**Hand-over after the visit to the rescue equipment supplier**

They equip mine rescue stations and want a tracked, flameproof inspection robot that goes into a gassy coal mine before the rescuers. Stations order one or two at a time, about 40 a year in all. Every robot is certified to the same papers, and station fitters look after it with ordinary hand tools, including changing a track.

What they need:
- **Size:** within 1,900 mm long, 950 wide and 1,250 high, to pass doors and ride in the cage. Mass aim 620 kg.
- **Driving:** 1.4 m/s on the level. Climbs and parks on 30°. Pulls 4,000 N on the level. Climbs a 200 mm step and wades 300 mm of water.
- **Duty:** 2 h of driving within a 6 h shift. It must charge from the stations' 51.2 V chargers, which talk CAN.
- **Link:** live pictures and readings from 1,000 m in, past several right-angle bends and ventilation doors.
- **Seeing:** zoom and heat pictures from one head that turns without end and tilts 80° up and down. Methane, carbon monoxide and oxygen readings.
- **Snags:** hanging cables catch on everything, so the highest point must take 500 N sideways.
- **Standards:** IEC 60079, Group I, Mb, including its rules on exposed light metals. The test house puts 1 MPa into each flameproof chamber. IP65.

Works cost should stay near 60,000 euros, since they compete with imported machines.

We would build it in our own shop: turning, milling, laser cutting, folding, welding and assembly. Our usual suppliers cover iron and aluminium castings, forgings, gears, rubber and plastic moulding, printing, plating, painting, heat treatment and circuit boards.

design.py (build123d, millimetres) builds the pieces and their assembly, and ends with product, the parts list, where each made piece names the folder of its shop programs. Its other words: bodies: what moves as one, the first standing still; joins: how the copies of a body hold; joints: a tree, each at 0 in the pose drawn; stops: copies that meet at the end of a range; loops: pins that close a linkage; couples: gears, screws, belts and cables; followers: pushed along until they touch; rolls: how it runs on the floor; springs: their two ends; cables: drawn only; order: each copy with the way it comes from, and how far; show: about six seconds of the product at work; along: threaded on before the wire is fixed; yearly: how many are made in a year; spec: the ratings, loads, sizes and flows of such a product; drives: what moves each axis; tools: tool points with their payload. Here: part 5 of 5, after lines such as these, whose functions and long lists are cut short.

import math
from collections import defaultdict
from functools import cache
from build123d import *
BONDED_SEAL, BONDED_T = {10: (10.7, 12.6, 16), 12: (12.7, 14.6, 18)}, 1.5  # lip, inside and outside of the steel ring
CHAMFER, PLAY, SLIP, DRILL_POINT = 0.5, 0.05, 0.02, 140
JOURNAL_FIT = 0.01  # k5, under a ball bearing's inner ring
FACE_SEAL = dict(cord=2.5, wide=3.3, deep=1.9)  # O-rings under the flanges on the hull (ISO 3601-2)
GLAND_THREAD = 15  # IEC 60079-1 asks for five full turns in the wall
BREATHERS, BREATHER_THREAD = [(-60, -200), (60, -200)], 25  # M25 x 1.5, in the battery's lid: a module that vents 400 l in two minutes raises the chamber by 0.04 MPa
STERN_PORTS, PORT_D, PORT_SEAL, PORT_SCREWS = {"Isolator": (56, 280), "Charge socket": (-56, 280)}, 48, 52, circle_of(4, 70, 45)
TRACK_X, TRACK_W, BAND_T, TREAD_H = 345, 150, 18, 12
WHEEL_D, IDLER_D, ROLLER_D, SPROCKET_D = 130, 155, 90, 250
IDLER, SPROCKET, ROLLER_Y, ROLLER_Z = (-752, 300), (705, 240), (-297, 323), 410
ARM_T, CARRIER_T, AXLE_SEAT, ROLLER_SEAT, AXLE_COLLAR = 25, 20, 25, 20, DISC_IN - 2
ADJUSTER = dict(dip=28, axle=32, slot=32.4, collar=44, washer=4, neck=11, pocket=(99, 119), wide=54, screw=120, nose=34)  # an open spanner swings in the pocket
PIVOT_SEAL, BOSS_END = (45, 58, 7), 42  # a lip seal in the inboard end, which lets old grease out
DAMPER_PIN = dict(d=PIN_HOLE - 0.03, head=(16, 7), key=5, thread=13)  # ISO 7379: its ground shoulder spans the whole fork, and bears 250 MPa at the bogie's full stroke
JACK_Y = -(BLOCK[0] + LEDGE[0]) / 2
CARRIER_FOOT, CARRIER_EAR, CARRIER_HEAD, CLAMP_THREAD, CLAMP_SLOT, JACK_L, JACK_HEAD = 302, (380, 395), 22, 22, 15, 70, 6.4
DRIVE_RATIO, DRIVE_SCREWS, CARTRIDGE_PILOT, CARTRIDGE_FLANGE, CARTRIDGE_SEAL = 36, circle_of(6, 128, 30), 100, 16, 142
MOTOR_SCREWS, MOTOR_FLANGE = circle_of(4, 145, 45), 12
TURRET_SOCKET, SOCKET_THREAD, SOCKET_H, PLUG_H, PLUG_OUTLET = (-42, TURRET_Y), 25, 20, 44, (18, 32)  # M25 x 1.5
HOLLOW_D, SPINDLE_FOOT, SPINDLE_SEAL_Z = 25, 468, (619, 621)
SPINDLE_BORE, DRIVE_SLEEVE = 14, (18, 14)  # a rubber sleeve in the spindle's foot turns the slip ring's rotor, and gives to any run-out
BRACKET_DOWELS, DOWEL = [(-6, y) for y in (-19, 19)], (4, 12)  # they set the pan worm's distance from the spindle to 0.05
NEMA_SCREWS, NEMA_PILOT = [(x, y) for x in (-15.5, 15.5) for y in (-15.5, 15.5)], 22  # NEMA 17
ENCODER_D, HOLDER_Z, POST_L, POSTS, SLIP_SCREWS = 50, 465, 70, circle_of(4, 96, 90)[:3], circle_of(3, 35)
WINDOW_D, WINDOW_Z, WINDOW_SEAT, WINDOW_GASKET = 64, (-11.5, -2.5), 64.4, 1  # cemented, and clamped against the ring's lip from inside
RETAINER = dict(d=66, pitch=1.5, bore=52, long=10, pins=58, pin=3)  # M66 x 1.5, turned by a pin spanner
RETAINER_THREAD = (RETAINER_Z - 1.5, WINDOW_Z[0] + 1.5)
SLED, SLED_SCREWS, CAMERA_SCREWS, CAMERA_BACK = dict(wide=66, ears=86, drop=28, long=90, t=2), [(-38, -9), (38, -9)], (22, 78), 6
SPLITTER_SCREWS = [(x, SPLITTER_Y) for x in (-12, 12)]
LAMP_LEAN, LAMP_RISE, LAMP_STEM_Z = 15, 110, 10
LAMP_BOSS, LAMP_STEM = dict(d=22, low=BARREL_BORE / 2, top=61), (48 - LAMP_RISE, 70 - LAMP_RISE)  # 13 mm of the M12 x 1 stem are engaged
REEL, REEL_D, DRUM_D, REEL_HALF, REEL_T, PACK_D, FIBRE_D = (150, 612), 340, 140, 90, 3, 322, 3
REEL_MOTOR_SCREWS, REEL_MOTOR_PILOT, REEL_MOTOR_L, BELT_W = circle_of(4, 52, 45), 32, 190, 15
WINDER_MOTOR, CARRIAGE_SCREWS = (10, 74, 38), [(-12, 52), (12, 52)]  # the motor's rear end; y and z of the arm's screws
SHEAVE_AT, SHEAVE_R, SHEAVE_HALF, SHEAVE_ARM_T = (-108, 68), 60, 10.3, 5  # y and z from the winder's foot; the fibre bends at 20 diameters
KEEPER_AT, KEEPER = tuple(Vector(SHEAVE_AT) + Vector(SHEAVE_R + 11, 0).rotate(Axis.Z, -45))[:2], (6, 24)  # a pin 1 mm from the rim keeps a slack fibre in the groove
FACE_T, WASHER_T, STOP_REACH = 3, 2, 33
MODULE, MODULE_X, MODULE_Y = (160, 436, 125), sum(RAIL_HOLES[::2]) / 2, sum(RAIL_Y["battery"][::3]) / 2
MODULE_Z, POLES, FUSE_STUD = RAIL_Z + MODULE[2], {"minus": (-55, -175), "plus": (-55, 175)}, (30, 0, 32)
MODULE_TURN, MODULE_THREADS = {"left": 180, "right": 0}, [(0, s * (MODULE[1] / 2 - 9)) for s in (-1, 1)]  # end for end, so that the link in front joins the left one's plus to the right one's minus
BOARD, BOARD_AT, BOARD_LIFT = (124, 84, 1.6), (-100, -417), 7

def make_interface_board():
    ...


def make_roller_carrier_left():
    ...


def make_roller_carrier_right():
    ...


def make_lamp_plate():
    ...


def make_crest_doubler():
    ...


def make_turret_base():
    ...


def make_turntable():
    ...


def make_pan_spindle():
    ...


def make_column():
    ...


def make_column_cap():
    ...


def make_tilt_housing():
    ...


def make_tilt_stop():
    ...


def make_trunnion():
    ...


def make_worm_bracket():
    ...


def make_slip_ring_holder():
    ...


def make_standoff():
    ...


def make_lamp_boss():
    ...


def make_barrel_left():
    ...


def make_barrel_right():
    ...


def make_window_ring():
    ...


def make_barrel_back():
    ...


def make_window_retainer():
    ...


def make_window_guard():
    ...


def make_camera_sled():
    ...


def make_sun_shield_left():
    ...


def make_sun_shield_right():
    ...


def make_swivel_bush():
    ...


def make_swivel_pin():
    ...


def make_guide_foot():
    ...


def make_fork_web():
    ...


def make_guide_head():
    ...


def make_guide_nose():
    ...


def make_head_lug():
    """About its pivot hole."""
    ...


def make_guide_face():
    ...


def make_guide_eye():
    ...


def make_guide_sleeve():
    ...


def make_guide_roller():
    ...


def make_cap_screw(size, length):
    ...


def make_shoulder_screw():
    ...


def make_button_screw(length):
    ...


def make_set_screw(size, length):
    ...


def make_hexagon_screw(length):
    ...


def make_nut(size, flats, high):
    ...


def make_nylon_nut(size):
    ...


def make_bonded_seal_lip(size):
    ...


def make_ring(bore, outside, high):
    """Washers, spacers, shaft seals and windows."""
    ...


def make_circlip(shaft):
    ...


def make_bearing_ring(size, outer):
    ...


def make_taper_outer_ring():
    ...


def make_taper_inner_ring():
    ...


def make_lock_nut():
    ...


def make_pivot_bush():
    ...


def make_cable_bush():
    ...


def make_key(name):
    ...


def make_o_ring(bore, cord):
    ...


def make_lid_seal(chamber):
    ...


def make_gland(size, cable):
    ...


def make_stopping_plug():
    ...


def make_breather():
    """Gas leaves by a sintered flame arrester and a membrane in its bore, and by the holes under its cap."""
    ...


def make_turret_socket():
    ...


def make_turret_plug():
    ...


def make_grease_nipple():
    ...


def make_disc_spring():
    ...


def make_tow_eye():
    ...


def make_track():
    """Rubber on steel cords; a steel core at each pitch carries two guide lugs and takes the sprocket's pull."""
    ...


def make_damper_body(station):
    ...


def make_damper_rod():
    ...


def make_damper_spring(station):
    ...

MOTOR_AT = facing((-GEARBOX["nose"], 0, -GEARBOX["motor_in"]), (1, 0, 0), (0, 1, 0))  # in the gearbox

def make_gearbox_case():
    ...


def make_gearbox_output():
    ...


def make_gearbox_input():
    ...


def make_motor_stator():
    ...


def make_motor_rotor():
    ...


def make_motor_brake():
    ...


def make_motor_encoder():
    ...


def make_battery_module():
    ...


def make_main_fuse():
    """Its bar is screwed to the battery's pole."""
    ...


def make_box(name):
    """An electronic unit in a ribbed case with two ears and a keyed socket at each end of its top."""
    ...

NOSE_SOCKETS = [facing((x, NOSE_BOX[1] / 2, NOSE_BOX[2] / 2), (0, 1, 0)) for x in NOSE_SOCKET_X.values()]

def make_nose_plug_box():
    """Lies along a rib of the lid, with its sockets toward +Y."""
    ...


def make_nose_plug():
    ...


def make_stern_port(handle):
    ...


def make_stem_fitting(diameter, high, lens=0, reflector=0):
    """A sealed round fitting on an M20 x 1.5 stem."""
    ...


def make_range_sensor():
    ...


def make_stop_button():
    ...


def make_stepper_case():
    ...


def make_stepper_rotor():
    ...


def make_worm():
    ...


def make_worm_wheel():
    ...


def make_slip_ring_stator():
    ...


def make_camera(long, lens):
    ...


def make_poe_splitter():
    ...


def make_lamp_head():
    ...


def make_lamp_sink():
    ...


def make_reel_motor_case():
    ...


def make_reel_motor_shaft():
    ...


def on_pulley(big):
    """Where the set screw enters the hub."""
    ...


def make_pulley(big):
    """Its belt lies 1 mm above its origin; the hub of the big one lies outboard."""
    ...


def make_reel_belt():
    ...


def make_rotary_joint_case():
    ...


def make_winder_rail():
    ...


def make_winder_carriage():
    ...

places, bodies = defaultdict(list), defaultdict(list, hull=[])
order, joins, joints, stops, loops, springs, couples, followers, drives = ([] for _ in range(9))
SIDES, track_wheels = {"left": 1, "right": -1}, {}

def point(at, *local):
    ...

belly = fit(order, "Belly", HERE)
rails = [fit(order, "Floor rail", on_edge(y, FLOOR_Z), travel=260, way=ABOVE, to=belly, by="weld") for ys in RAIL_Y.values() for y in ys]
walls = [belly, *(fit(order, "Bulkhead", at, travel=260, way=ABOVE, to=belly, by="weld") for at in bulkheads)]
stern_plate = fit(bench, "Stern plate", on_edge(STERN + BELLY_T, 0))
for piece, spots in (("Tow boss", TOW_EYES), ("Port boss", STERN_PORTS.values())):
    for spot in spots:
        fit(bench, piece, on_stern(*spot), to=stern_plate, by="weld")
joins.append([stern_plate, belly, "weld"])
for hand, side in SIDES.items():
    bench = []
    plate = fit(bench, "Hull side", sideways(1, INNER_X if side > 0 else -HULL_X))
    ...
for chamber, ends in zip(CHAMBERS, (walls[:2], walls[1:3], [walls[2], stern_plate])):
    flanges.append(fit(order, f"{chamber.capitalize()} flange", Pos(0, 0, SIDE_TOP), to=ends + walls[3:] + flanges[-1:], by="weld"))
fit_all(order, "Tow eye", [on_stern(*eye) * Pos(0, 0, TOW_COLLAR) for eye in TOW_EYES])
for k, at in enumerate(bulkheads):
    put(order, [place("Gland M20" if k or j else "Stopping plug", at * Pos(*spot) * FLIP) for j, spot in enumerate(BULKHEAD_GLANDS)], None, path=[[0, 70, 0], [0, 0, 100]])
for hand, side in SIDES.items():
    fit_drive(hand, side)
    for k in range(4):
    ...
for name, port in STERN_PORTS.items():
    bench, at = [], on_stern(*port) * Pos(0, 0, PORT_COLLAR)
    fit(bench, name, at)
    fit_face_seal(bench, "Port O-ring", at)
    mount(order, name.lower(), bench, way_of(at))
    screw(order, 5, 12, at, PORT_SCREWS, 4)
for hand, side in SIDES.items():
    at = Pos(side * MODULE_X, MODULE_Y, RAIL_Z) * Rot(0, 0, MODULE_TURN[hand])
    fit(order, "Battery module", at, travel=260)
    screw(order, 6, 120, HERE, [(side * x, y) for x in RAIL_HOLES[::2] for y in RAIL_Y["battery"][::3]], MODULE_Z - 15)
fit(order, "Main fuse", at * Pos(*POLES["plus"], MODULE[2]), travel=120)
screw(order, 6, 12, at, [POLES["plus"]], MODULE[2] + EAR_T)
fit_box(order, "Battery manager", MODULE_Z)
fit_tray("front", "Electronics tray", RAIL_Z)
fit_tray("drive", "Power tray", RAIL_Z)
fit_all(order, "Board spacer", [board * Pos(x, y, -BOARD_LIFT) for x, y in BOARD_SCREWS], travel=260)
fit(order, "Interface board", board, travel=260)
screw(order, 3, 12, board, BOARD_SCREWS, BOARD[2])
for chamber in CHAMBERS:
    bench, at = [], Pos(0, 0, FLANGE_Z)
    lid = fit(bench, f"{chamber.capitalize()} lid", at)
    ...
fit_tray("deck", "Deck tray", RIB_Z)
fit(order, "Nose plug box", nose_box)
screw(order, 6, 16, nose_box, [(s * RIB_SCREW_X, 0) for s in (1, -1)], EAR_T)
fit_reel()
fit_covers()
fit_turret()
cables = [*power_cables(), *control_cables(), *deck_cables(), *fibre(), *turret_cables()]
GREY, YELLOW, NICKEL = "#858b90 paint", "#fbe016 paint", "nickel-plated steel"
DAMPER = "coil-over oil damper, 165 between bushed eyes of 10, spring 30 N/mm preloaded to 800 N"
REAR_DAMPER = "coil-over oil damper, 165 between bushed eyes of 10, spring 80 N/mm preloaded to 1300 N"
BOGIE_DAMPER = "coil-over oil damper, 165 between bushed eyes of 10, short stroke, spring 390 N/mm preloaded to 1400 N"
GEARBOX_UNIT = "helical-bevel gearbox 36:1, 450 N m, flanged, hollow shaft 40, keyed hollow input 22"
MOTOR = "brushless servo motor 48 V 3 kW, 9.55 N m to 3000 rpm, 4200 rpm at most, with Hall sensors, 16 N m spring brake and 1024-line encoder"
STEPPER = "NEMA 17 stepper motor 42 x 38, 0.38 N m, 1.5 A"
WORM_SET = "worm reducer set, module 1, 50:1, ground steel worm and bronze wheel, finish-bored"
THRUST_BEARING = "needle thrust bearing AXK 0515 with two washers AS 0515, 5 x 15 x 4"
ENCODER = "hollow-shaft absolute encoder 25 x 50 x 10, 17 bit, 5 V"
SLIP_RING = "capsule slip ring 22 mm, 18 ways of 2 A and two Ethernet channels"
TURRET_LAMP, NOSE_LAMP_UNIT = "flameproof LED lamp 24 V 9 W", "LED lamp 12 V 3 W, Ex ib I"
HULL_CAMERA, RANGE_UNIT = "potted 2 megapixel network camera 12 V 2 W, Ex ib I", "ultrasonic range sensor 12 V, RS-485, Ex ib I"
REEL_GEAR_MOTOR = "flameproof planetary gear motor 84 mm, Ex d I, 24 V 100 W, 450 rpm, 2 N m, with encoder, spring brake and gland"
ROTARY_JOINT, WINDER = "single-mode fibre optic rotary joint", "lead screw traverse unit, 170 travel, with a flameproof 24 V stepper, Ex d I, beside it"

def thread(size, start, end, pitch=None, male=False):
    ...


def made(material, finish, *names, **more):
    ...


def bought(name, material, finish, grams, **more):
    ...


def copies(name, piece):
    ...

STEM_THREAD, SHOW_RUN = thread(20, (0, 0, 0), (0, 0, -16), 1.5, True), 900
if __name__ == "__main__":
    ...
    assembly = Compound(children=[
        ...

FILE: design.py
        places["Fork web"][0] * make_fork_web(),  # Fork web-1
        places["Guide head"][0] * make_guide_head(),  # Guide head-1
        places["Guide nose"][0] * make_guide_nose(),  # Guide nose-1
        *copies("Head lug", make_head_lug()),  # Head lug
        places["Guide face"][0] * make_guide_face(),  # Guide face-1
        *copies("Lamp plate", make_lamp_plate()),  # Lamp plate
        places["Guide foot"][0] * make_guide_foot(),  # Guide foot-1
        places["Crest doubler"][0] * make_crest_doubler(),  # Crest doubler-1
        places["Turret base"][0] * make_turret_base(),  # Turret base-1
        places["Turntable"][0] * make_turntable(),  # Turntable-1
        places["Pan spindle"][0] * make_pan_spindle(),  # Pan spindle-1
        places["Column"][0] * make_column(),  # Column-1
        places["Column cap"][0] * make_column_cap(),  # Column cap-1
        *copies("Tilt housing", make_tilt_housing()),  # Tilt housing
        *copies("Trunnion", make_trunnion()),  # Trunnion
        places["Tilt stop"][0] * make_tilt_stop(),  # Tilt stop-1
        *copies("Lamp boss", make_lamp_boss()),  # Lamp boss
        places["Barrel left"][0] * make_barrel_left(),  # Barrel left-1
        places["Barrel right"][0] * make_barrel_right(),  # Barrel right-1
        *copies("Window ring", make_window_ring()),  # Window ring
        *copies("Barrel back", make_barrel_back()),  # Barrel back
        places["Sun shield left"][0] * make_sun_shield_left(),  # Sun shield left-1
        places["Sun shield right"][0] * make_sun_shield_right(),  # Sun shield right-1
        places["Window guard"][0] * make_window_guard(),  # Window guard-1
        *copies("Window retainer", make_window_retainer()),  # Window retainer
        *copies("Camera sled", make_camera_sled()),  # Camera sled
        places["Swivel pin"][0] * make_swivel_pin(),  # Swivel pin-1
        *copies("Guide sleeve", make_guide_sleeve()),  # Guide sleeve
        *copies("Worm bracket", make_worm_bracket()),  # Worm bracket
        places["Slip ring holder"][0] * make_slip_ring_holder(),  # Slip ring holder-1
        *copies("Standoff", make_standoff()),  # Standoff
        places["Swivel bush"][0] * make_swivel_bush(),  # Swivel bush-1
        places["Guide eye"][0] * make_guide_eye(),  # Guide eye-1
        *copies("Guide roller", make_guide_roller()),  # Guide roller
        places["Interface board"][0] * make_interface_board(),  # Interface board-1
        *copies("Roller carrier left", make_roller_carrier_left()),  # Roller carrier left
        *copies("Roller carrier right", make_roller_carrier_right()),  # Roller carrier right
        *copies("Button screw M5x10", make_button_screw(10)),  # Button screw M5x10
        *copies("Button screw M5x12", make_button_screw(12)),  # Button screw M5x12
        *copies("Set screw M3x5", make_set_screw(3, 5)),  # Set screw M3x5
        places["Set screw M6x8"][0] * make_set_screw(6, 8),  # Set screw M6x8-1
        places["Set screw M6x10"][0] * make_set_screw(6, 10),  # Set screw M6x10-1
        places["Keeper pin"][0] * make_ring(0, KEEPER[0] + JOURNAL_FIT, KEEPER[1]),  # Keeper pin-1
        places["Large washer M8"][0] * make_ring(8.4, 24, WASHER_T),  # Large washer M8-1
        *copies("Earth washer", make_ring(4.3, 12, 1)),  # Earth washer
        *copies("Disc spring", make_disc_spring()),  # Disc spring

        *copies("Lamp nut", make_nut(12, 18, 6)),  # Lamp nut
        *copies("Grease nipple", make_grease_nipple()),  # Grease nipple
        *copies("Jack screw", make_hexagon_screw(JACK_L)),  # Jack screw
        *copies("Tension screw", make_hexagon_screw(ADJUSTER["screw"])),  # Tension screw
        *copies("Nut M10", make_nut(10, 16, 8.4)),  # Nut M10
        *copies("Lock nut M5", make_nylon_nut(5)),  # Lock nut M5
        *copies("Lock nut M8", make_nylon_nut(8)),  # Lock nut M8
        *copies("Lock nut M20", make_nylon_nut(20)),  # Lock nut M20
        *copies("Bonded seal M10 ring", make_ring(*BONDED_SEAL[10][1:], BONDED_T)),  # Bonded seal M10 ring
        *copies("Bonded seal M10 lip", make_bonded_seal_lip(10)),  # Bonded seal M10 lip
        *copies("Bonded seal M12 ring", make_ring(*BONDED_SEAL[12][1:], BONDED_T)),  # Bonded seal M12 ring
        *copies("Bonded seal M12 lip", make_bonded_seal_lip(12)),  # Bonded seal M12 lip
        *copies("Port O-ring", make_o_ring(PORT_SEAL, FACE_SEAL["cord"])),  # Port O-ring
        places["Spindle O-ring"][0] * make_o_ring(33, 1.5),  # Spindle O-ring-1
        *copies("Washer M12", make_ring(13, 24, 2.5)),  # Washer M12
        *copies("Circlip 15", make_circlip(15)),  # Circlip 15
        *copies("Circlip 20", make_circlip(20)),  # Circlip 20
        *copies("Circlip 25", make_circlip(25)),  # Circlip 25
        *copies("Circlip 30", make_circlip(30)),  # Circlip 30
        places["Circlip 50"][0] * make_circlip(50),  # Circlip 50-1
        *copies("Bearing 626 inner", make_bearing_ring("626", False)),  # Bearing 626 inner
        *copies("Bearing 626 outer", make_bearing_ring("626", True)),  # Bearing 626 outer
        *copies("Bearing 6004 inner", make_bearing_ring("6004", False)),  # Bearing 6004 inner
        *copies("Bearing 6004 outer", make_bearing_ring("6004", True)),  # Bearing 6004 outer
        *copies("Bearing 6805 inner", make_bearing_ring("6805", False)),  # Bearing 6805 inner
        *copies("Bearing 6805 outer", make_bearing_ring("6805", True)),  # Bearing 6805 outer
        *copies("Bearing 6905 inner", make_bearing_ring("6905", False)),  # Bearing 6905 inner
        *copies("Bearing 6905 outer", make_bearing_ring("6905", True)),  # Bearing 6905 outer
        *copies("Bearing 3202 inner", make_bearing_ring("3202", False)),  # Bearing 3202 inner
        *copies("Bearing 3202 outer", make_bearing_ring("3202", True)),  # Bearing 3202 outer
        *copies("Bearing 3204 inner", make_bearing_ring("3204", False)),  # Bearing 3204 inner
        *copies("Bearing 3204 outer", make_bearing_ring("3204", True)),  # Bearing 3204 outer
        *copies("Bearing 6006 inner", make_bearing_ring("6006", False)),  # Bearing 6006 inner
        *copies("Bearing 6006 outer", make_bearing_ring("6006", True)),  # Bearing 6006 outer
        *copies("Taper bearing cup", make_taper_outer_ring()),  # Taper bearing cup
        *copies("Taper bearing cone", make_taper_inner_ring()),  # Taper bearing cone
        *copies("Shaft lock nut", make_lock_nut()),  # Shaft lock nut
        *copies("Pivot bush", make_pivot_bush()),  # Pivot bush
        *copies("Sprocket key", make_key("Sprocket key")),  # Sprocket key
        *copies("Gearbox key", make_key("Gearbox key")),  # Gearbox key
        *copies("Drive seal", make_ring(55, 85, 8)),  # Drive seal
        places["Pan seal"][0] * make_ring(36, 55, 7),  # Pan seal-1
        *copies("Tilt seal", make_ring(28, 42, 7)),  # Tilt seal
        *copies("Pivot seal", make_ring(*PIVOT_SEAL)),  # Pivot seal
        *copies("Cartridge O-ring", make_o_ring(CARTRIDGE_SEAL, FACE_SEAL["cord"])),  # Cartridge O-ring
        places["Cable bush"][0] * make_cable_bush(),  # Cable bush-1
        places["Turret O-ring"][0] * make_o_ring(180, 1.5),  # Turret O-ring-1
        *copies("Barrel O-ring", make_o_ring(89, 3)),  # Barrel O-ring
        places["Column O-ring"][0] * make_o_ring(137, 3),  # Column O-ring-1
        places["Front lid seal"][0] * make_lid_seal("front"),  # Front lid seal-1
        places["Battery lid seal"][0] * make_lid_seal("battery"),  # Battery lid seal-1
        places["Drive lid seal"][0] * make_lid_seal("drive"),  # Drive lid seal-1
        *copies("Gland M16", make_gland(16, 9)),  # Gland M16
        *copies("Gland M20", make_gland(20, 13.5)),  # Gland M20
        places["Stopping plug"][0] * make_stopping_plug(),  # Stopping plug-1
        *copies("Breather", make_breather()),  # Breather
        places["Turret socket"][0] * make_turret_socket(),  # Turret socket-1
        places["Turret plug"][0] * make_turret_plug(),  # Turret plug-1
        *copies("Tow eye", make_tow_eye()),  # Tow eye
        *copies("Track", make_track()),  # Track
        *copies("Damper body", make_damper_body(1)),  # Damper body
        *copies("Damper rod", make_damper_rod()),  # Damper rod
        *copies("Damper spring", make_damper_spring(1)),  # Damper spring
        *copies("Bogie damper body", make_damper_body(0)),  # Bogie damper body
        *copies("Bogie damper rod", make_damper_rod()),  # Bogie damper rod
        *copies("Bogie damper spring", make_damper_spring(0)),  # Bogie damper spring
        *copies("Rear damper body", make_damper_body(3)),  # Rear damper body
        *copies("Rear damper rod", make_damper_rod()),  # Rear damper rod
        *copies("Rear damper spring", make_damper_spring(3)),  # Rear damper spring
        *copies("Damper pin", make_shoulder_screw()),  # Damper pin
        *copies("Gearbox case", make_gearbox_case()),  # Gearbox case
        *copies("Gearbox output", make_gearbox_output()),  # Gearbox output
        *copies("Gearbox input", make_gearbox_input()),  # Gearbox input
        *copies("Motor stator", make_motor_stator()),  # Motor stator
        *copies("Motor rotor", make_motor_rotor()),  # Motor rotor
        *copies("Motor brake", make_motor_brake()),  # Motor brake
        *copies("Motor encoder", make_motor_encoder()),  # Motor encoder
        *copies("Battery module", make_battery_module()),  # Battery module
        places["Controller"][0] * make_box("Controller"),  # Controller-1
        places["Wireless module"][0] * make_box("Wireless module"),  # Wireless module-1
        places["Converter"][0] * make_box("Converter"),  # Converter-1
        places["Network switch"][0] * make_box("Network switch"),  # Network switch-1
        places["Motion driver"][0] * make_box("Motion driver"),  # Motion driver-1
        places["Safety barrier"][0] * make_box("Safety barrier"),  # Safety barrier-1
        places["Output barrier"][0] * make_box("Output barrier"),  # Output barrier-1
        *copies("Track driver", make_box("Track driver")),  # Track driver
        places["Contactor"][0] * make_box("Contactor"),  # Contactor-1
        places["Main fuse"][0] * make_main_fuse(),  # Main fuse-1
        places["Fuse block"][0] * make_box("Fuse block"),  # Fuse block-1
        places["Charge relay"][0] * make_box("Charge relay"),  # Charge relay-1
        places["Motion relay"][0] * make_box("Motion relay"),  # Motion relay-1
        places["Plug box"][0] * make_box("Plug box"),  # Plug box-1
        places["Battery manager"][0] * make_box("Battery manager"),  # Battery manager-1
        places["Gas sensor"][0] * make_box("Gas sensor"),  # Gas sensor-1
        places["Sounder"][0] * make_box("Sounder"),  # Sounder-1
        *copies("Board spacer", make_ring(3.2, 6, BOARD_LIFT)),  # Board spacer
        places["Nose plug box"][0] * make_nose_plug_box(),  # Nose plug box-1
        *copies("Nose plug", make_nose_plug()),  # Nose plug
        *copies("Dowel", make_ring(0, DOWEL[0] + JOURNAL_FIT, DOWEL[1])),  # Dowel
        places["Drive sleeve"][0] * make_ring(SPINDLE_BORE - 0.3, DRIVE_SLEEVE[0] + 0.2, DRIVE_SLEEVE[1]),  # Drive sleeve-1
        places["Isolator"][0] * make_stern_port(True),  # Isolator-1
        places["Charge socket"][0] * make_stern_port(False),  # Charge socket-1
        *copies("Nose lamp", make_stem_fitting(42, 30, 30, 12)),  # Nose lamp
        *copies("Nose lamp glass", make_ring(0, 30, 3)),  # Nose lamp glass
        *copies("Hull camera", make_stem_fitting(28, 12, 16)),  # Hull camera
        *copies("Camera glass", make_ring(0, 16, 3)),  # Camera glass
        places["Antenna"][0] * make_stem_fitting(36, 30),  # Antenna-1
        places["Gas inlet"][0] * make_stem_fitting(30, 20),  # Gas inlet-1
        places["Range sensor"][0] * make_range_sensor(),  # Range sensor-1
        *copies("Range sensor eye", make_ring(9, 17, 2.5)),  # Range sensor eye
        *copies("Panel nut", make_nut(20, 24, 4)),  # Panel nut
        places["Stop button"][0] * make_stop_button(),  # Stop button-1
        places["Stop button nut"][0] * make_nut(22, 27, 6),  # Stop button nut-1
        *copies("Stepper case", make_stepper_case()),  # Stepper case
        *copies("Stepper rotor", make_stepper_rotor()),  # Stepper rotor
        *copies("Worm", make_worm()),  # Worm
        *copies("Worm wheel", make_worm_wheel()),  # Worm wheel
        *copies("Thrust bearing washer", make_ring(5.2, 15, 1)),  # Thrust bearing washer
        *copies("Thrust bearing cage", make_ring(5.05, 15, 3)),  # Thrust bearing cage
        *copies("Worm shim", make_ring(5.1, 10, 1)),  # Worm shim
        *copies("Encoder stator", make_ring(34.2, ENCODER_D, 10)),  # Encoder stator
        *copies("Encoder rotor", make_ring(HOLLOW_D + PLAY, 34, 8)),  # Encoder rotor
        places["Slip ring stator"][0] * make_slip_ring_stator(),  # Slip ring stator-1
        places["Slip ring rotor"][0] * make_ring(0, 14 - PLAY, 45),  # Slip ring rotor-1
        places["Zoom camera"][0] * make_camera(95, 46),  # Zoom camera-1
        places["Thermal imager"][0] * make_camera(85, 40),  # Thermal imager-1
        places["Glass window"][0] * make_ring(0, WINDOW_D, WINDOW_Z[1] - WINDOW_Z[0]),  # Glass window-1
        places["Germanium window"][0] * make_ring(0, WINDOW_D, WINDOW_Z[1] - WINDOW_Z[0]),  # Germanium window-1
        *copies("Window gasket", make_ring(RETAINER["bore"], WINDOW_D, WINDOW_GASKET)),  # Window gasket
        *copies("PoE splitter", make_poe_splitter()),  # PoE splitter
        *copies("Lamp head", make_lamp_head()),  # Lamp head
        *copies("Lamp heat sink", make_lamp_sink()),  # Lamp heat sink
        *copies("Lamp glass", make_ring(0, 46, 3)),  # Lamp glass
        places["Fibre pack"][0] * make_ring(DRUM_D, PACK_D, 2 * REEL_HALF),  # Fibre pack-1
        places["Reel motor case"][0] * make_reel_motor_case(),  # Reel motor case-1
        places["Reel motor shaft"][0] * make_reel_motor_shaft(),  # Reel motor shaft-1
        places["Reel pulley"][0] * make_pulley(True),  # Reel pulley-1
        places["Motor pulley"][0] * make_pulley(False),  # Motor pulley-1
        places["Reel belt"][0] * make_reel_belt(),  # Reel belt-1
        places["Rotary joint case"][0] * make_rotary_joint_case(),  # Rotary joint case-1
        places["Rotary joint rotor"][0] * make_ring(0, 10, 34.9),  # Rotary joint rotor-1
        places["Winder rail"][0] * make_winder_rail(),  # Winder rail-1
        places["Winder carriage"][0] * make_winder_carriage(),  # Winder carriage-1
        *copies("Friction washer", make_ring(8.4, 20, WASHER_T)),  # Friction washer
        *copies("Screw M3x8", make_cap_screw(3, 8)),  # Screw M3x8
        *copies("Screw M3x12", make_cap_screw(3, 12)),  # Screw M3x12
        *copies("Screw M4x8", make_cap_screw(4, 8)),  # Screw M4x8
        *copies("Screw M4x10", make_cap_screw(4, 10)),  # Screw M4x10
        *copies("Screw M4x12", make_cap_screw(4, 12)),  # Screw M4x12
        *copies("Screw M4x20", make_cap_screw(4, 20)),  # Screw M4x20
        *copies("Screw M5x12", make_cap_screw(5, 12)),  # Screw M5x12
        *copies("Screw M5x16", make_cap_screw(5, 16)),  # Screw M5x16
        *copies("Screw M5x20", make_cap_screw(5, 20)),  # Screw M5x20
        *copies("Screw M5x25", make_cap_screw(5, 25)),  # Screw M5x25
        *copies("Screw M5x100", make_cap_screw(5, 100)),  # Screw M5x100
        places["Screw M6x12"][0] * make_cap_screw(6, 12),  # Screw M6x12-1
        *copies("Screw M6x16", make_cap_screw(6, 16)),  # Screw M6x16
        *copies("Screw M6x20", make_cap_screw(6, 20)),  # Screw M6x20
        *copies("Screw M6x120", make_cap_screw(6, 120)),  # Screw M6x120
        *copies("Screw M8x20", make_cap_screw(8, 20)),  # Screw M8x20
        *copies("Screw M8x25", make_cap_screw(8, 25)),  # Screw M8x25
        *copies("Screw M8x30", make_cap_screw(8, 30)),  # Screw M8x30
        places["Screw M8x40"][0] * make_cap_screw(8, 40),  # Screw M8x40-1
        *copies("Screw M8x110", make_cap_screw(8, 110)),  # Screw M8x110
        *copies("Screw M10x25", make_cap_screw(10, 25)),  # Screw M10x25
        *copies("Screw M10x30", make_cap_screw(10, 30)),  # Screw M10x30
        *copies("Screw M10x70", make_cap_screw(10, 70)),  # Screw M10x70
        *copies("Screw M12x40", make_cap_screw(12, 40)),  # Screw M12x40
    ])

product = {
    "name": "Tracked flameproof mine reconnaissance robot",
    "yearly": 40,
    "pieces": {
        **made("structural steel S355", GREY, "Hull side", "Belly", "Stern plate", "Bulkhead", "Front flange", "Battery flange", "Drive flange", "Floor rail", "Front lid", "Battery lid", "Drive lid", "Pedestal",
               "Stub boss", "Screw boss", "Tow boss", "Port boss", "Block pad", "Drive pad", "Lid rib", "Lid gusset"),
        **made("mild steel S235", "zinc steel", "Electronics tray", "Power tray", "Reel flange", "Reel drum", "Reel shaft", "Reel cheek left", "Reel cheek right",
               "Reel housing", "Deck tray", "Sheave arm"),
        **made("steel C45", NICKEL, "Road wheel", "Idler wheel", "Return roller", "Wheel cap", "Roller cap", "Pivot cap", "Wheel axle", "Idler axle", "Roller axle",
               "Pivot boss", "Pivot stub", "Cartridge", "Sprocket hub", "End washer"),
        **made("structural steel S355", NICKEL, "Trailing arm", "Bogie plate", "Bracket plate", "Bracket bar", "Damper clevis", "Roller block", "Jack ledge"),
        **made("alloy steel 42CrMo4", NICKEL, "Sprocket"),
        **made("alloy steel 42CrMo4", "blackened steel", "Drive shaft"),
        **made("steel DC01", YELLOW, "Nose", "Nose corner left", "Nose corner right", "Nose side left", "Nose side right", "Chin plate", "Turret collar",
               "Deck side left", "Deck side right", "Deck tail", "Deck ledge", "Shell cheek", "Shell spine", "Shell tail", "Pod front left", "Pod front right",
               "Pod side left", "Pod side right", "Fork cheek", "Fork web", "Guide head", "Guide nose", "Head lug", "Guide face", "Front hatch", "Rear hatch"),
        **made("steel DC01", "#9a9da2 paint", "Lamp plate"),
        **made("structural steel S355", YELLOW, "Guide foot", "Crest doubler", "Seam strap"),
        **made("stainless steel 316", "polished stainless steel", "Turret base", "Turntable", "Pan spindle", "Column", "Column cap", "Tilt housing", "Trunnion",
               "Barrel left", "Barrel right", "Barrel back", "Sun shield left", "Sun shield right", "Lamp boss"),
        **made("stainless steel 304", "stainless steel", "Window guard", "Camera sled", "Swivel pin", "Guide sleeve", "Sheave sleeve", "Tilt stop", "Idler washer"),
        **made("aluminium 6061-T6", "aluminium", "Worm bracket", "Slip ring holder", "Standoff"),
        **made("stainless steel 316", "polished stainless steel", "Window ring", threads=[thread(RETAINER["d"], *((0, 0, z) for z in RETAINER_THREAD), RETAINER["pitch"])]),
        **made("brass C360", "brass", "Window retainer", threads=[thread(RETAINER["d"], (0, 0, 0), (0, 0, RETAINER["long"]), RETAINER["pitch"], True)]),
        **made("phosphor bronze", "bronze", "Swivel bush"),
        **made("acetal (POM)", "black plastic", "Guide eye", "Guide roller", "Sheave"),
        **made("FR4", "green plastic", "Interface board"),
        **made("structural steel S355", NICKEL, "Roller carrier left", "Roller carrier right", threads=[thread(10, *((JACK_Y, z - ROLLER_Z, 0) for z in CARRIER_EAR))]),
        "Button screw M5x10": {"bought": "ISO7380 M5x10", "finish": "stainless steel"},
        "Button screw M5x12": {"bought": "ISO7380 M5x12", "finish": "stainless steel"},
        "Set screw M3x5": {"bought": "ISO4026 M3x5"},
        "Set screw M6x8": {"bought": "ISO4026 M6x8"},
        "Set screw M6x10": {"bought": "ISO4026 M6x10"},
        "Keeper pin": {"bought": "ISO2338 6x24"},
        "Large washer M8": bought("large washer ISO7093 M8, 24 x 2", "steel", "zinc steel", 6.2),
        "Earth washer": bought("large washer ISO7093 M4, 12 x 1", "stainless steel", "stainless steel", 0.8),
        "Disc spring": bought("disc spring DIN 2093 B 16 x 8.2 x 0.6, free height 1.05", "spring steel", "blackened steel", 0.7),
        "Lamp nut": bought("thin nut ISO 8675 M12 x 1", "stainless steel", "stainless steel", 8, threads=[thread(12, (0, 0, 0), (0, 0, 6), 1)]),
        "Grease nipple": bought("grease nipple DIN 71412 A M6", "steel", "zinc steel", 3, threads=[thread(6, (0, 0, 0), (0, 0, -5.5), male=True)]),
        "Jack screw": {"bought": "ISO4017 M10x70"},
        "Tension screw": {"bought": "ISO4017 M10x120"},
        "Nut M10": {"bought": "ISO4032 M10"},
        "Lock nut M5": {"bought": "ISO7040 M5"},
        "Lock nut M8": {"bought": "ISO7040 M8"},
        "Lock nut M20": {"bought": "ISO7040 M20"},
        "Bonded seal M10 ring": bought("bonded seal M10, 10.7 x 16 x 1.5, nitrile, 400 bar", "steel", "zinc steel", 0.9),
        "Bonded seal M10 lip": bought("bonded seal M10, 10.7 x 16 x 1.5, nitrile, 400 bar", "rubber NBR", "black rubber", 0.07),
        "Bonded seal M12 ring": bought("bonded seal M12, 12.7 x 18 x 1.5, nitrile, 400 bar", "steel", "zinc steel", 1),
        "Bonded seal M12 lip": bought("bonded seal M12, 12.7 x 18 x 1.5, nitrile, 400 bar", "rubber NBR", "black rubber", 0.08),
        "Port O-ring": {"bought": "ORING 52x2.5"},
        "Spindle O-ring": {"bought": "ORING 33x1.5"},
        "Washer M12": {"bought": "ISO7089 M12"},
        "Circlip 15": bought("shaft circlip DIN 471 15 x 1", "spring steel", "blackened steel", 0.7),
        "Circlip 20": bought("shaft circlip DIN 471 20 x 1.2", "spring steel", "blackened steel", 1.3),
        "Circlip 25": bought("shaft circlip DIN 471 25 x 1.2", "spring steel", "blackened steel", 1.9),
        "Circlip 30": bought("shaft circlip DIN 471 30 x 1.5", "spring steel", "blackened steel", 3.3),
        "Circlip 50": bought("shaft circlip DIN 471 50 x 2", "spring steel", "blackened steel", 10),
        "Bearing 626 inner": {"bought": "BEARING 626"},
        "Bearing 626 outer": {"bought": "BEARING 626"},
        "Bearing 6004 inner": {"bought": "BEARING 6004"},
        "Bearing 6004 outer": {"bought": "BEARING 6004"},
        "Bearing 6805 inner": {"bought": "BEARING 6805"},
        "Bearing 6805 outer": {"bought": "BEARING 6805"},
        "Bearing 6905 inner": bought("sealed ball bearing 6905-2RS, 25 x 42 x 9", "bearing steel 100Cr6", "ground steel", 15),
        "Bearing 6905 outer": bought("sealed ball bearing 6905-2RS, 25 x 42 x 9", "bearing steel 100Cr6", "ground steel", 27),
        "Bearing 3202 inner": bought("sealed double-row ball bearing 3202-2RS, 15 x 35 x 15.9", "bearing steel 100Cr6", "ground steel", 22),
        "Bearing 3202 outer": bought("sealed double-row ball bearing 3202-2RS, 15 x 35 x 15.9", "bearing steel 100Cr6", "ground steel", 44),
        "Bearing 3204 inner": bought("sealed double-row ball bearing 3204-2RS, 20 x 47 x 20.6", "bearing steel 100Cr6", "ground steel", 55),
        "Bearing 3204 outer": bought("sealed double-row ball bearing 3204-2RS, 20 x 47 x 20.6", "bearing steel 100Cr6", "ground steel", 105),
        "Bearing 6006 inner": bought("sealed ball bearing 6006-2RS, 30 x 55 x 13", "bearing steel 100Cr6", "ground steel", 42),
        "Bearing 6006 outer": bought("sealed ball bearing 6006-2RS, 30 x 55 x 13", "bearing steel 100Cr6", "ground steel", 76),
        "Taper bearing cup": bought("taper roller bearing 30209, 45 x 85 x 20.75", "bearing steel 100Cr6", "ground steel", 158),
        "Taper bearing cone": bought("taper roller bearing 30209, 45 x 85 x 20.75", "bearing steel 100Cr6", "ground steel", 322),
        "Shaft lock nut": bought("bearing lock nut DIN 981 KM9, M45 x 1.5", "steel", "blackened steel", 120, threads=[thread(45, (0, 0, 0), (0, 0, 10), 1.5)]),
        "Pivot bush": bought("flanged sintered bush 30 x 38 x 20, flange 46 x 4", "sintered bronze", "bronze", 70),
        "Sprocket key": bought("parallel key DIN6885 A 14 x 9 x 56", "steel C45", "steel", 52),
        "Gearbox key": bought("parallel key DIN6885 A 12 x 8 x 100", "steel C45", "steel", 73),
        "Drive seal": bought("rotary shaft seal 55 x 85 x 8, double lip", "rubber NBR", "black rubber", 40),
        "Pan seal": bought("rotary shaft seal 36 x 55 x 7, double lip", "rubber NBR", "black rubber", 16),
        "Tilt seal": bought("rotary shaft seal 28 x 42 x 7, double lip", "rubber NBR", "black rubber", 9),
        "Pivot seal": bought("rotary shaft seal 45 x 58 x 7, double lip", "rubber NBR", "black rubber", 13),
        "Cartridge O-ring": {"bought": "ORING 142x2.5"},
        "Cable bush": bought("collared rubber cable grommet for a 14 mm hole, 6 long", "rubber NBR", "black rubber", 0.7),
        "Turret O-ring": {"bought": "ORING 180x1.5"},
        "Barrel O-ring": {"bought": "ORING 89x3"},
        "Column O-ring": {"bought": "ORING 137x3"},
        "Front lid seal": bought("endless O-ring cord 3.5 x 1500", "rubber NBR", "black rubber", 18),
        "Battery lid seal": bought("endless O-ring cord 3.5 x 1800", "rubber NBR", "black rubber", 21),
        "Drive lid seal": bought("endless O-ring cord 3.5 x 1680", "rubber NBR", "black rubber", 20),
        "Gland M16": bought("flameproof brass cable gland M16 x 1.5, Ex d I", "brass", "nickel-plated", 45, threads=[thread(16, (0, 0, 0), (0, 0, -GLAND_THREAD), 1.5, True)]),
        "Gland M20": bought("flameproof brass cable gland M20 x 1.5, Ex d I", "brass", "nickel-plated", 70, threads=[thread(20, (0, 0, 0), (0, 0, -GLAND_THREAD), 1.5, True)]),
        "Stopping plug": bought("flameproof brass stopping plug M20 x 1.5, Ex d I", "brass", "nickel-plated", 62, threads=[thread(20, (0, 0, 0), (0, 0, -GLAND_THREAD), 1.5, True)]),
        "Breather": bought("flameproof breather M25 x 1.5 with sintered flame arrester and membrane, Ex d I, IP66, 100 l/min at 0.04 MPa", "stainless steel", "stainless steel", 115,
                           threads=[thread(BREATHER_THREAD, (0, 0, 0), (0, 0, -GLAND_THREAD), 1.5, True)]),
        "Turret socket": bought("potted flameproof bushing M25 x 1.5 with a keyed 37-way socket, Ex d I", "brass", "nickel-plated", 95,
                                threads=[thread(SOCKET_THREAD, (0, 0, 0), (0, 0, -GLAND_THREAD), 1.5, True), thread(22, (0, 0, 6), (0, 0, SOCKET_H), 1, True)]),
        "Turret plug": bought("keyed 37-way angled plug with a screw collar", "aluminium", "nickel-plated", 50, threads=[thread(22, (0, 0, 6), (0, 0, SOCKET_H), 1)]),
        "Tow eye": bought("eye bolt DIN580 M12", "steel", "zinc steel", 180, threads=[thread(12, (0, 0, 0), (0, 0, -20.5), male=True)]),
        "Track": bought("rubber track 150 x 84 x 44, steel cords and cores, flame-retardant and antistatic", "rubber", "#262322 rubber", 22000),
        "Damper body": bought(DAMPER, "steel", "black paint", 480),
        "Damper rod": bought(DAMPER, "steel", "blackened steel", 150),
        "Damper spring": bought(DAMPER, "spring steel", "black paint", 320),
        "Bogie damper body": bought(BOGIE_DAMPER, "steel", "black paint", 500),
        "Bogie damper rod": bought(BOGIE_DAMPER, "steel", "blackened steel", 150),
        "Bogie damper spring": bought(BOGIE_DAMPER, "spring steel", "black paint", 620),
        "Rear damper body": bought(REAR_DAMPER, "steel", "black paint", 480),
        "Rear damper rod": bought(REAR_DAMPER, "steel", "blackened steel", 150),
        "Rear damper spring": bought(REAR_DAMPER, "spring steel", "black paint", 420),
        "Damper pin": bought("hexagon socket shoulder screw ISO 7379 10 x 25, M8, class 012.9, zinc flake", "steel", "zinc steel", 30,
                             threads=[thread(8, (0, 0, -ARM_T), (0, 0, -ARM_T - DAMPER_PIN["thread"]), male=True)]),
        "Gearbox case": bought(GEARBOX_UNIT, "cast iron", "#3f5f86 paint", 10800, threads=[thread(8, point(MOTOR_AT, x, y, 0), point(MOTOR_AT, x, y, 16)) for x, y in MOTOR_SCREWS]),
        "Gearbox output": bought(GEARBOX_UNIT, "steel", "steel", 2200),
        "Gearbox input": bought(GEARBOX_UNIT, "steel", "steel", 230),
        "Motor stator": bought(MOTOR, "steel", "black paint", 6200),
        "Motor rotor": bought(MOTOR, "steel", "steel", 2900),
        "Motor brake": bought(MOTOR, "steel", "zinc steel", 2600),
        "Motor encoder": bought(MOTOR, "aluminium", "black plastic", 150),
        "Battery module": bought("LiFePO4 battery module 8S, 25.6 V 100 Ah, with cell taps, thermistors and carrying handle", "aluminium", "#2f6fb5 plastic", 17500,
                                 threads=[thread(size, (*at, MODULE[2]), (*at, MODULE[2] - 10)) for size, spots in ((4, MODULE_THREADS), (6, POLES.values())) for at in spots]),
        "Controller": bought("embedded robot controller 24 V 15 W, CAN, RS-485 and Ethernet", "aluminium", "aluminium", 650),
        "Wireless module": bought("WiFi module 24 V 4 W, antenna output [Ex ib] I", "aluminium", "aluminium", 120),
        "Converter": bought("isolated DC-DC converter 48 V to 24 V 20 A, with fused outputs and under-voltage cut-off", "aluminium", "aluminium", 650),
        "Network switch": bought("Ethernet switch 24 V 40 W, six ports, two with PoE 802.3af, and single-mode fibre transceiver", "aluminium", "dark grey paint", 380),
        "Motion driver": bought("four-channel stepper and DC motor driver 24 V 10 A, CAN, brake output", "aluminium", "black paint", 210),
        "Safety barrier": bought("intrinsically safe supply and barrier [Ex ib] I, three outputs of 12 V 1 A, one RS-485 and two Ethernet isolators", "PC", "#2f6fb5 plastic", 520),
        "Output barrier": bought("intrinsically safe lamp and alarm driver [Ex ib] I, two separate channels, each powered by its 24 V input and giving 12 V 0.6 A", "PC", "#2f6fb5 plastic", 160),
        "Track driver": bought("brushless servo drive 48 V, 80 A rated, 150 A peak, CAN, brake output", "aluminium", "black paint", 1500),
        "Contactor": bought("sealed DC contactor 300 A, 24 V coil, with precharge", "PC", "black plastic", 450),
        "Main fuse": bought("battery terminal fuse 80 V DC 160 A, on its holder", "PC", "grey plastic", 70),
        "Fuse block": bought("fuse block 80 V DC, 15 A for the converter and 50 A for the charge socket", "PC", "grey plastic", 140),
        "Charge relay": bought("sealed DC contactor 80 A, 48 V coil", "PC", "black plastic", 190),
        "Motion relay": bought("force-guided relay 24 V DC 20 A, 24 V 40 mA coil", "PC", "yellow plastic", 90),
        "Plug box": bought("sealed plug box with three keyed sockets, Ex e I, intrinsically safe ways partitioned", "PC", "black plastic", 260),
        "Battery manager": bought("battery management and protection unit 16S, CAN", "aluminium", "black paint", 240),
        "Gas sensor": bought("pumped mine gas sensor CH4, CO, O2, smoke, temperature, 0.5 l/min, RS-485, Ex ib I, 12 V", "steel", "stainless steel", 1400),
        "Gas inlet": bought("gas sampling head with sintered filter and thermistor", "stainless steel", "stainless steel", 90, threads=[STEM_THREAD]),
        "Sounder": bought("alarm sounder 85 dB, Ex ib I, 12 V", "PC", "red plastic", 250),
        "Board spacer": bought("spacer sleeve 3.2 x 6 x 7", "brass", "brass", 1.2),
        "Nose plug box": bought("sealed distribution box with four keyed M12 sockets, for intrinsically safe circuits, IP67", "PC", "black plastic", 240,
                                threads=[thread(12, point(at), point(at, 0, 0, 10), 1, True) for at in NOSE_SOCKETS]),
        "Nose plug": bought("keyed M12 cable plug with a screw collar, IP67", "brass", "nickel-plated", 18, threads=[thread(12, (0, 0, 2), (0, 0, 10), 1)]),
        "Dowel": {"bought": "ISO2338 4x12"},
        "Drive sleeve": bought("rubber sleeve 14 x 18 x 14", "rubber NBR", "black rubber", 1.8),
        "Isolator": bought("flameproof battery isolator switch 300 A 60 V", "brass", "red paint", 650),
        "Charge socket": bought("flameproof charging socket 60 V 40 A with CAN pins and screw cap", "brass", "nickel-plated", 600),
        "Nose lamp": bought(NOSE_LAMP_UNIT, "stainless steel", "stainless steel", 190, threads=[STEM_THREAD]),
        "Nose lamp glass": bought(NOSE_LAMP_UNIT, "glass", "clear", 5),
        "Hull camera": bought(HULL_CAMERA, "stainless steel", "stainless steel", 70, threads=[STEM_THREAD]),
        "Camera glass": bought(HULL_CAMERA, "glass", "#14181c plastic", 2),
        "Antenna": bought("puck antenna 2.4 GHz, Ex ib I", "PC", "black plastic", 45, threads=[STEM_THREAD]),
        "Range sensor": bought(RANGE_UNIT, "PC", "black plastic", 40, threads=[STEM_THREAD]),
        "Range sensor eye": bought(RANGE_UNIT, "stainless steel", "stainless steel", 3),
        "Panel nut": bought("brass panel nut M20 x 1.5", "brass", "nickel-plated", 6, threads=[thread(20, (0, 0, 0), (0, 0, 4), 1.5)]),
        "Stop button": bought("emergency stop button 22 mm, 40 mm head, 2 NC, Ex d I", "PA6", "red plastic", 56, threads=[thread(22, (0, 0, 0), (0, 0, -13), 1.5, True)]),
        "Stop button nut": bought("panel nut M22 x 1.5", "PA6", "grey plastic", 4, threads=[thread(22, (0, 0, 0), (0, 0, 6), 1.5)]),
        "Stepper case": bought(STEPPER, "steel", "black paint", 225, threads=[thread(3, (x, y, 0), (x, y, -4.5)) for x, y in NEMA_SCREWS]),
        "Stepper rotor": bought(STEPPER, "steel", "steel", 30),
        "Worm": bought(WORM_SET, "steel", "ground steel", 55, threads=[thread(3, (0, 7, 12), (0, 2.5, 12))]),
        "Worm wheel": bought(WORM_SET, "phosphor bronze", "bronze", 410),
        "Thrust bearing washer": bought(THRUST_BEARING, "bearing steel 100Cr6", "ground steel", 1.2),
        "Thrust bearing cage": bought(THRUST_BEARING, "bearing steel 100Cr6", "ground steel", 2),
        "Worm shim": bought("shim washer DIN 988 5 x 10 x 1", "spring steel", "steel", 0.5),
        "Encoder stator": bought(ENCODER, "aluminium", "black plastic", 25),
        "Encoder rotor": bought(ENCODER, "aluminium", "aluminium", 10),
        "Slip ring stator": bought(SLIP_RING, "PC", "black plastic", 35),
        "Slip ring rotor": bought(SLIP_RING, "PC", "brass", 15),
        "Zoom camera": bought("2 megapixel network camera block, 30x zoom, 12 V 5 W", "aluminium", "black paint", 330, threads=[thread(3, (0, -SLED["drop"], z), (0, 8 - SLED["drop"], z)) for z in CAMERA_SCREWS]),
        "Thermal imager": bought("thermal imaging core 384 x 288, 0 to 550 C, 12 V 3 W", "aluminium", "black paint", 260, threads=[thread(3, (0, -SLED["drop"], z), (0, 8 - SLED["drop"], z)) for z in CAMERA_SCREWS]),
        "Glass window": bought("toughened glass window 64 x 9", "glass", "clear", 72),
        "Germanium window": bought("coated germanium window 64 x 9", "germanium", "#23262b plastic", 154),
        "Window gasket": bought("flat PTFE ring 52 x 64 x 1", "PTFE", "white plastic", 2.4),
        "PoE splitter": bought("potted PoE splitter IEEE 802.3af, isolated, 12 V 1 A and Ethernet out", "PC", "black plastic", 45, threads=[thread(3, (x, y, 0), (x, y, -8)) for x, y in SPLITTER_SCREWS]),
        "Lamp head": bought(TURRET_LAMP, "stainless steel", "polished stainless steel", 520, threads=[thread(12, *((0, y, LAMP_STEM_Z) for y in LAMP_STEM[::-1]), 1, True)]),
        "Lamp heat sink": bought(TURRET_LAMP, "steel", "black paint", 330),
        "Lamp glass": bought(TURRET_LAMP, "glass", "clear", 12),
        "Fibre pack": bought("armoured single-mode fibre cable 3 mm x 1300 m, wound", "TPU", "#22508c plastic", 12000),
        "Reel motor case": bought(REEL_GEAR_MOTOR, "steel", "zinc steel", 4000, threads=[thread(5, (x, y, 0), (x, y, -12)) for x, y in REEL_MOTOR_SCREWS]),
        "Reel motor shaft": bought(REEL_GEAR_MOTOR, "steel", "steel", 52),
        "Reel pulley": bought("timing pulley HTD 5M 40 teeth with slip hub 12 N m, bore 20", "steel", "blackened steel", 500, threads=[thread(6, point(on_pulley(True)), point(on_pulley(True), 0, 0, -10))]),
        "Motor pulley": bought("timing pulley HTD 5M 20 teeth, bore 12", "steel", "blackened steel", 145, threads=[thread(6, point(on_pulley(False)), point(on_pulley(False), 0, 0, -8))]),
        "Reel belt": bought("timing belt HTD 600-5M-15, antistatic", "rubber", "black rubber", 34),
        "Rotary joint case": bought(ROTARY_JOINT, "stainless steel", "stainless steel", 65),
        "Rotary joint rotor": bought(ROTARY_JOINT, "stainless steel", "stainless steel", 20),
        "Winder rail": bought(WINDER, "steel", "zinc steel", 3600),
        "Winder carriage": bought(WINDER, "brass", "brass", 520, threads=[thread(5, (SHEAVE_HALF, y, z), (SHEAVE_HALF - 12, y, z)) for y, z in CARRIAGE_SCREWS]),
        "Friction washer": bought("fibre friction washer 8.4 x 20 x 2", "phenolic laminate", "#6b3a22 plastic", 0.7),
        **{name: {"bought": name.replace("Screw", "ISO4762")} for name in places if name.startswith("Screw M")},
        "Screw M8x20": {"bought": "ISO4762 M8x20 12.9"},
    },
    "bodies": dict(bodies), "joins": joins, "joints": joints, "stops": stops, "loops": loops, "couples": couples, "followers": followers, "springs": springs,
    "drives": drives, "cables": cables, "order": order,
    "rolls": {"along": [0, -1, 0], "wheels": []},
    "tools": [{"on": "Zoom camera-1", "at": point(places["Window ring"][0]), "payload_kg": 1}],
    "show": [{"move": {"roll": SHOW_RUN, **{f"{hand} sprocket": math.degrees(2 * SHOW_RUN / (SPROCKET_D + BAND_T)) for hand in SIDES}, "reel": 400, "sheave": 1050, "level wind": 60, "guide swivel": 170}, "seconds": 2.5},
             {"move": {"pan": 70, "tilt": -45}, "seconds": 1.5},
             {"light": True, "seconds": 0.5},
             {"move": {"pan": -60, "tilt": 50}, "seconds": 1.5},
             {"move": {"pan": 0, "tilt": 0, "roll": 0, "left sprocket": 0, "right sprocket": 0, "reel": 0, "sheave": 0, "level wind": 0, "guide swivel": 0}, "seconds": 2}],
    "spec": {"size": [840, 1720, 1110], "grams": 727000, "volts": 51.2, "ip": 65},
}
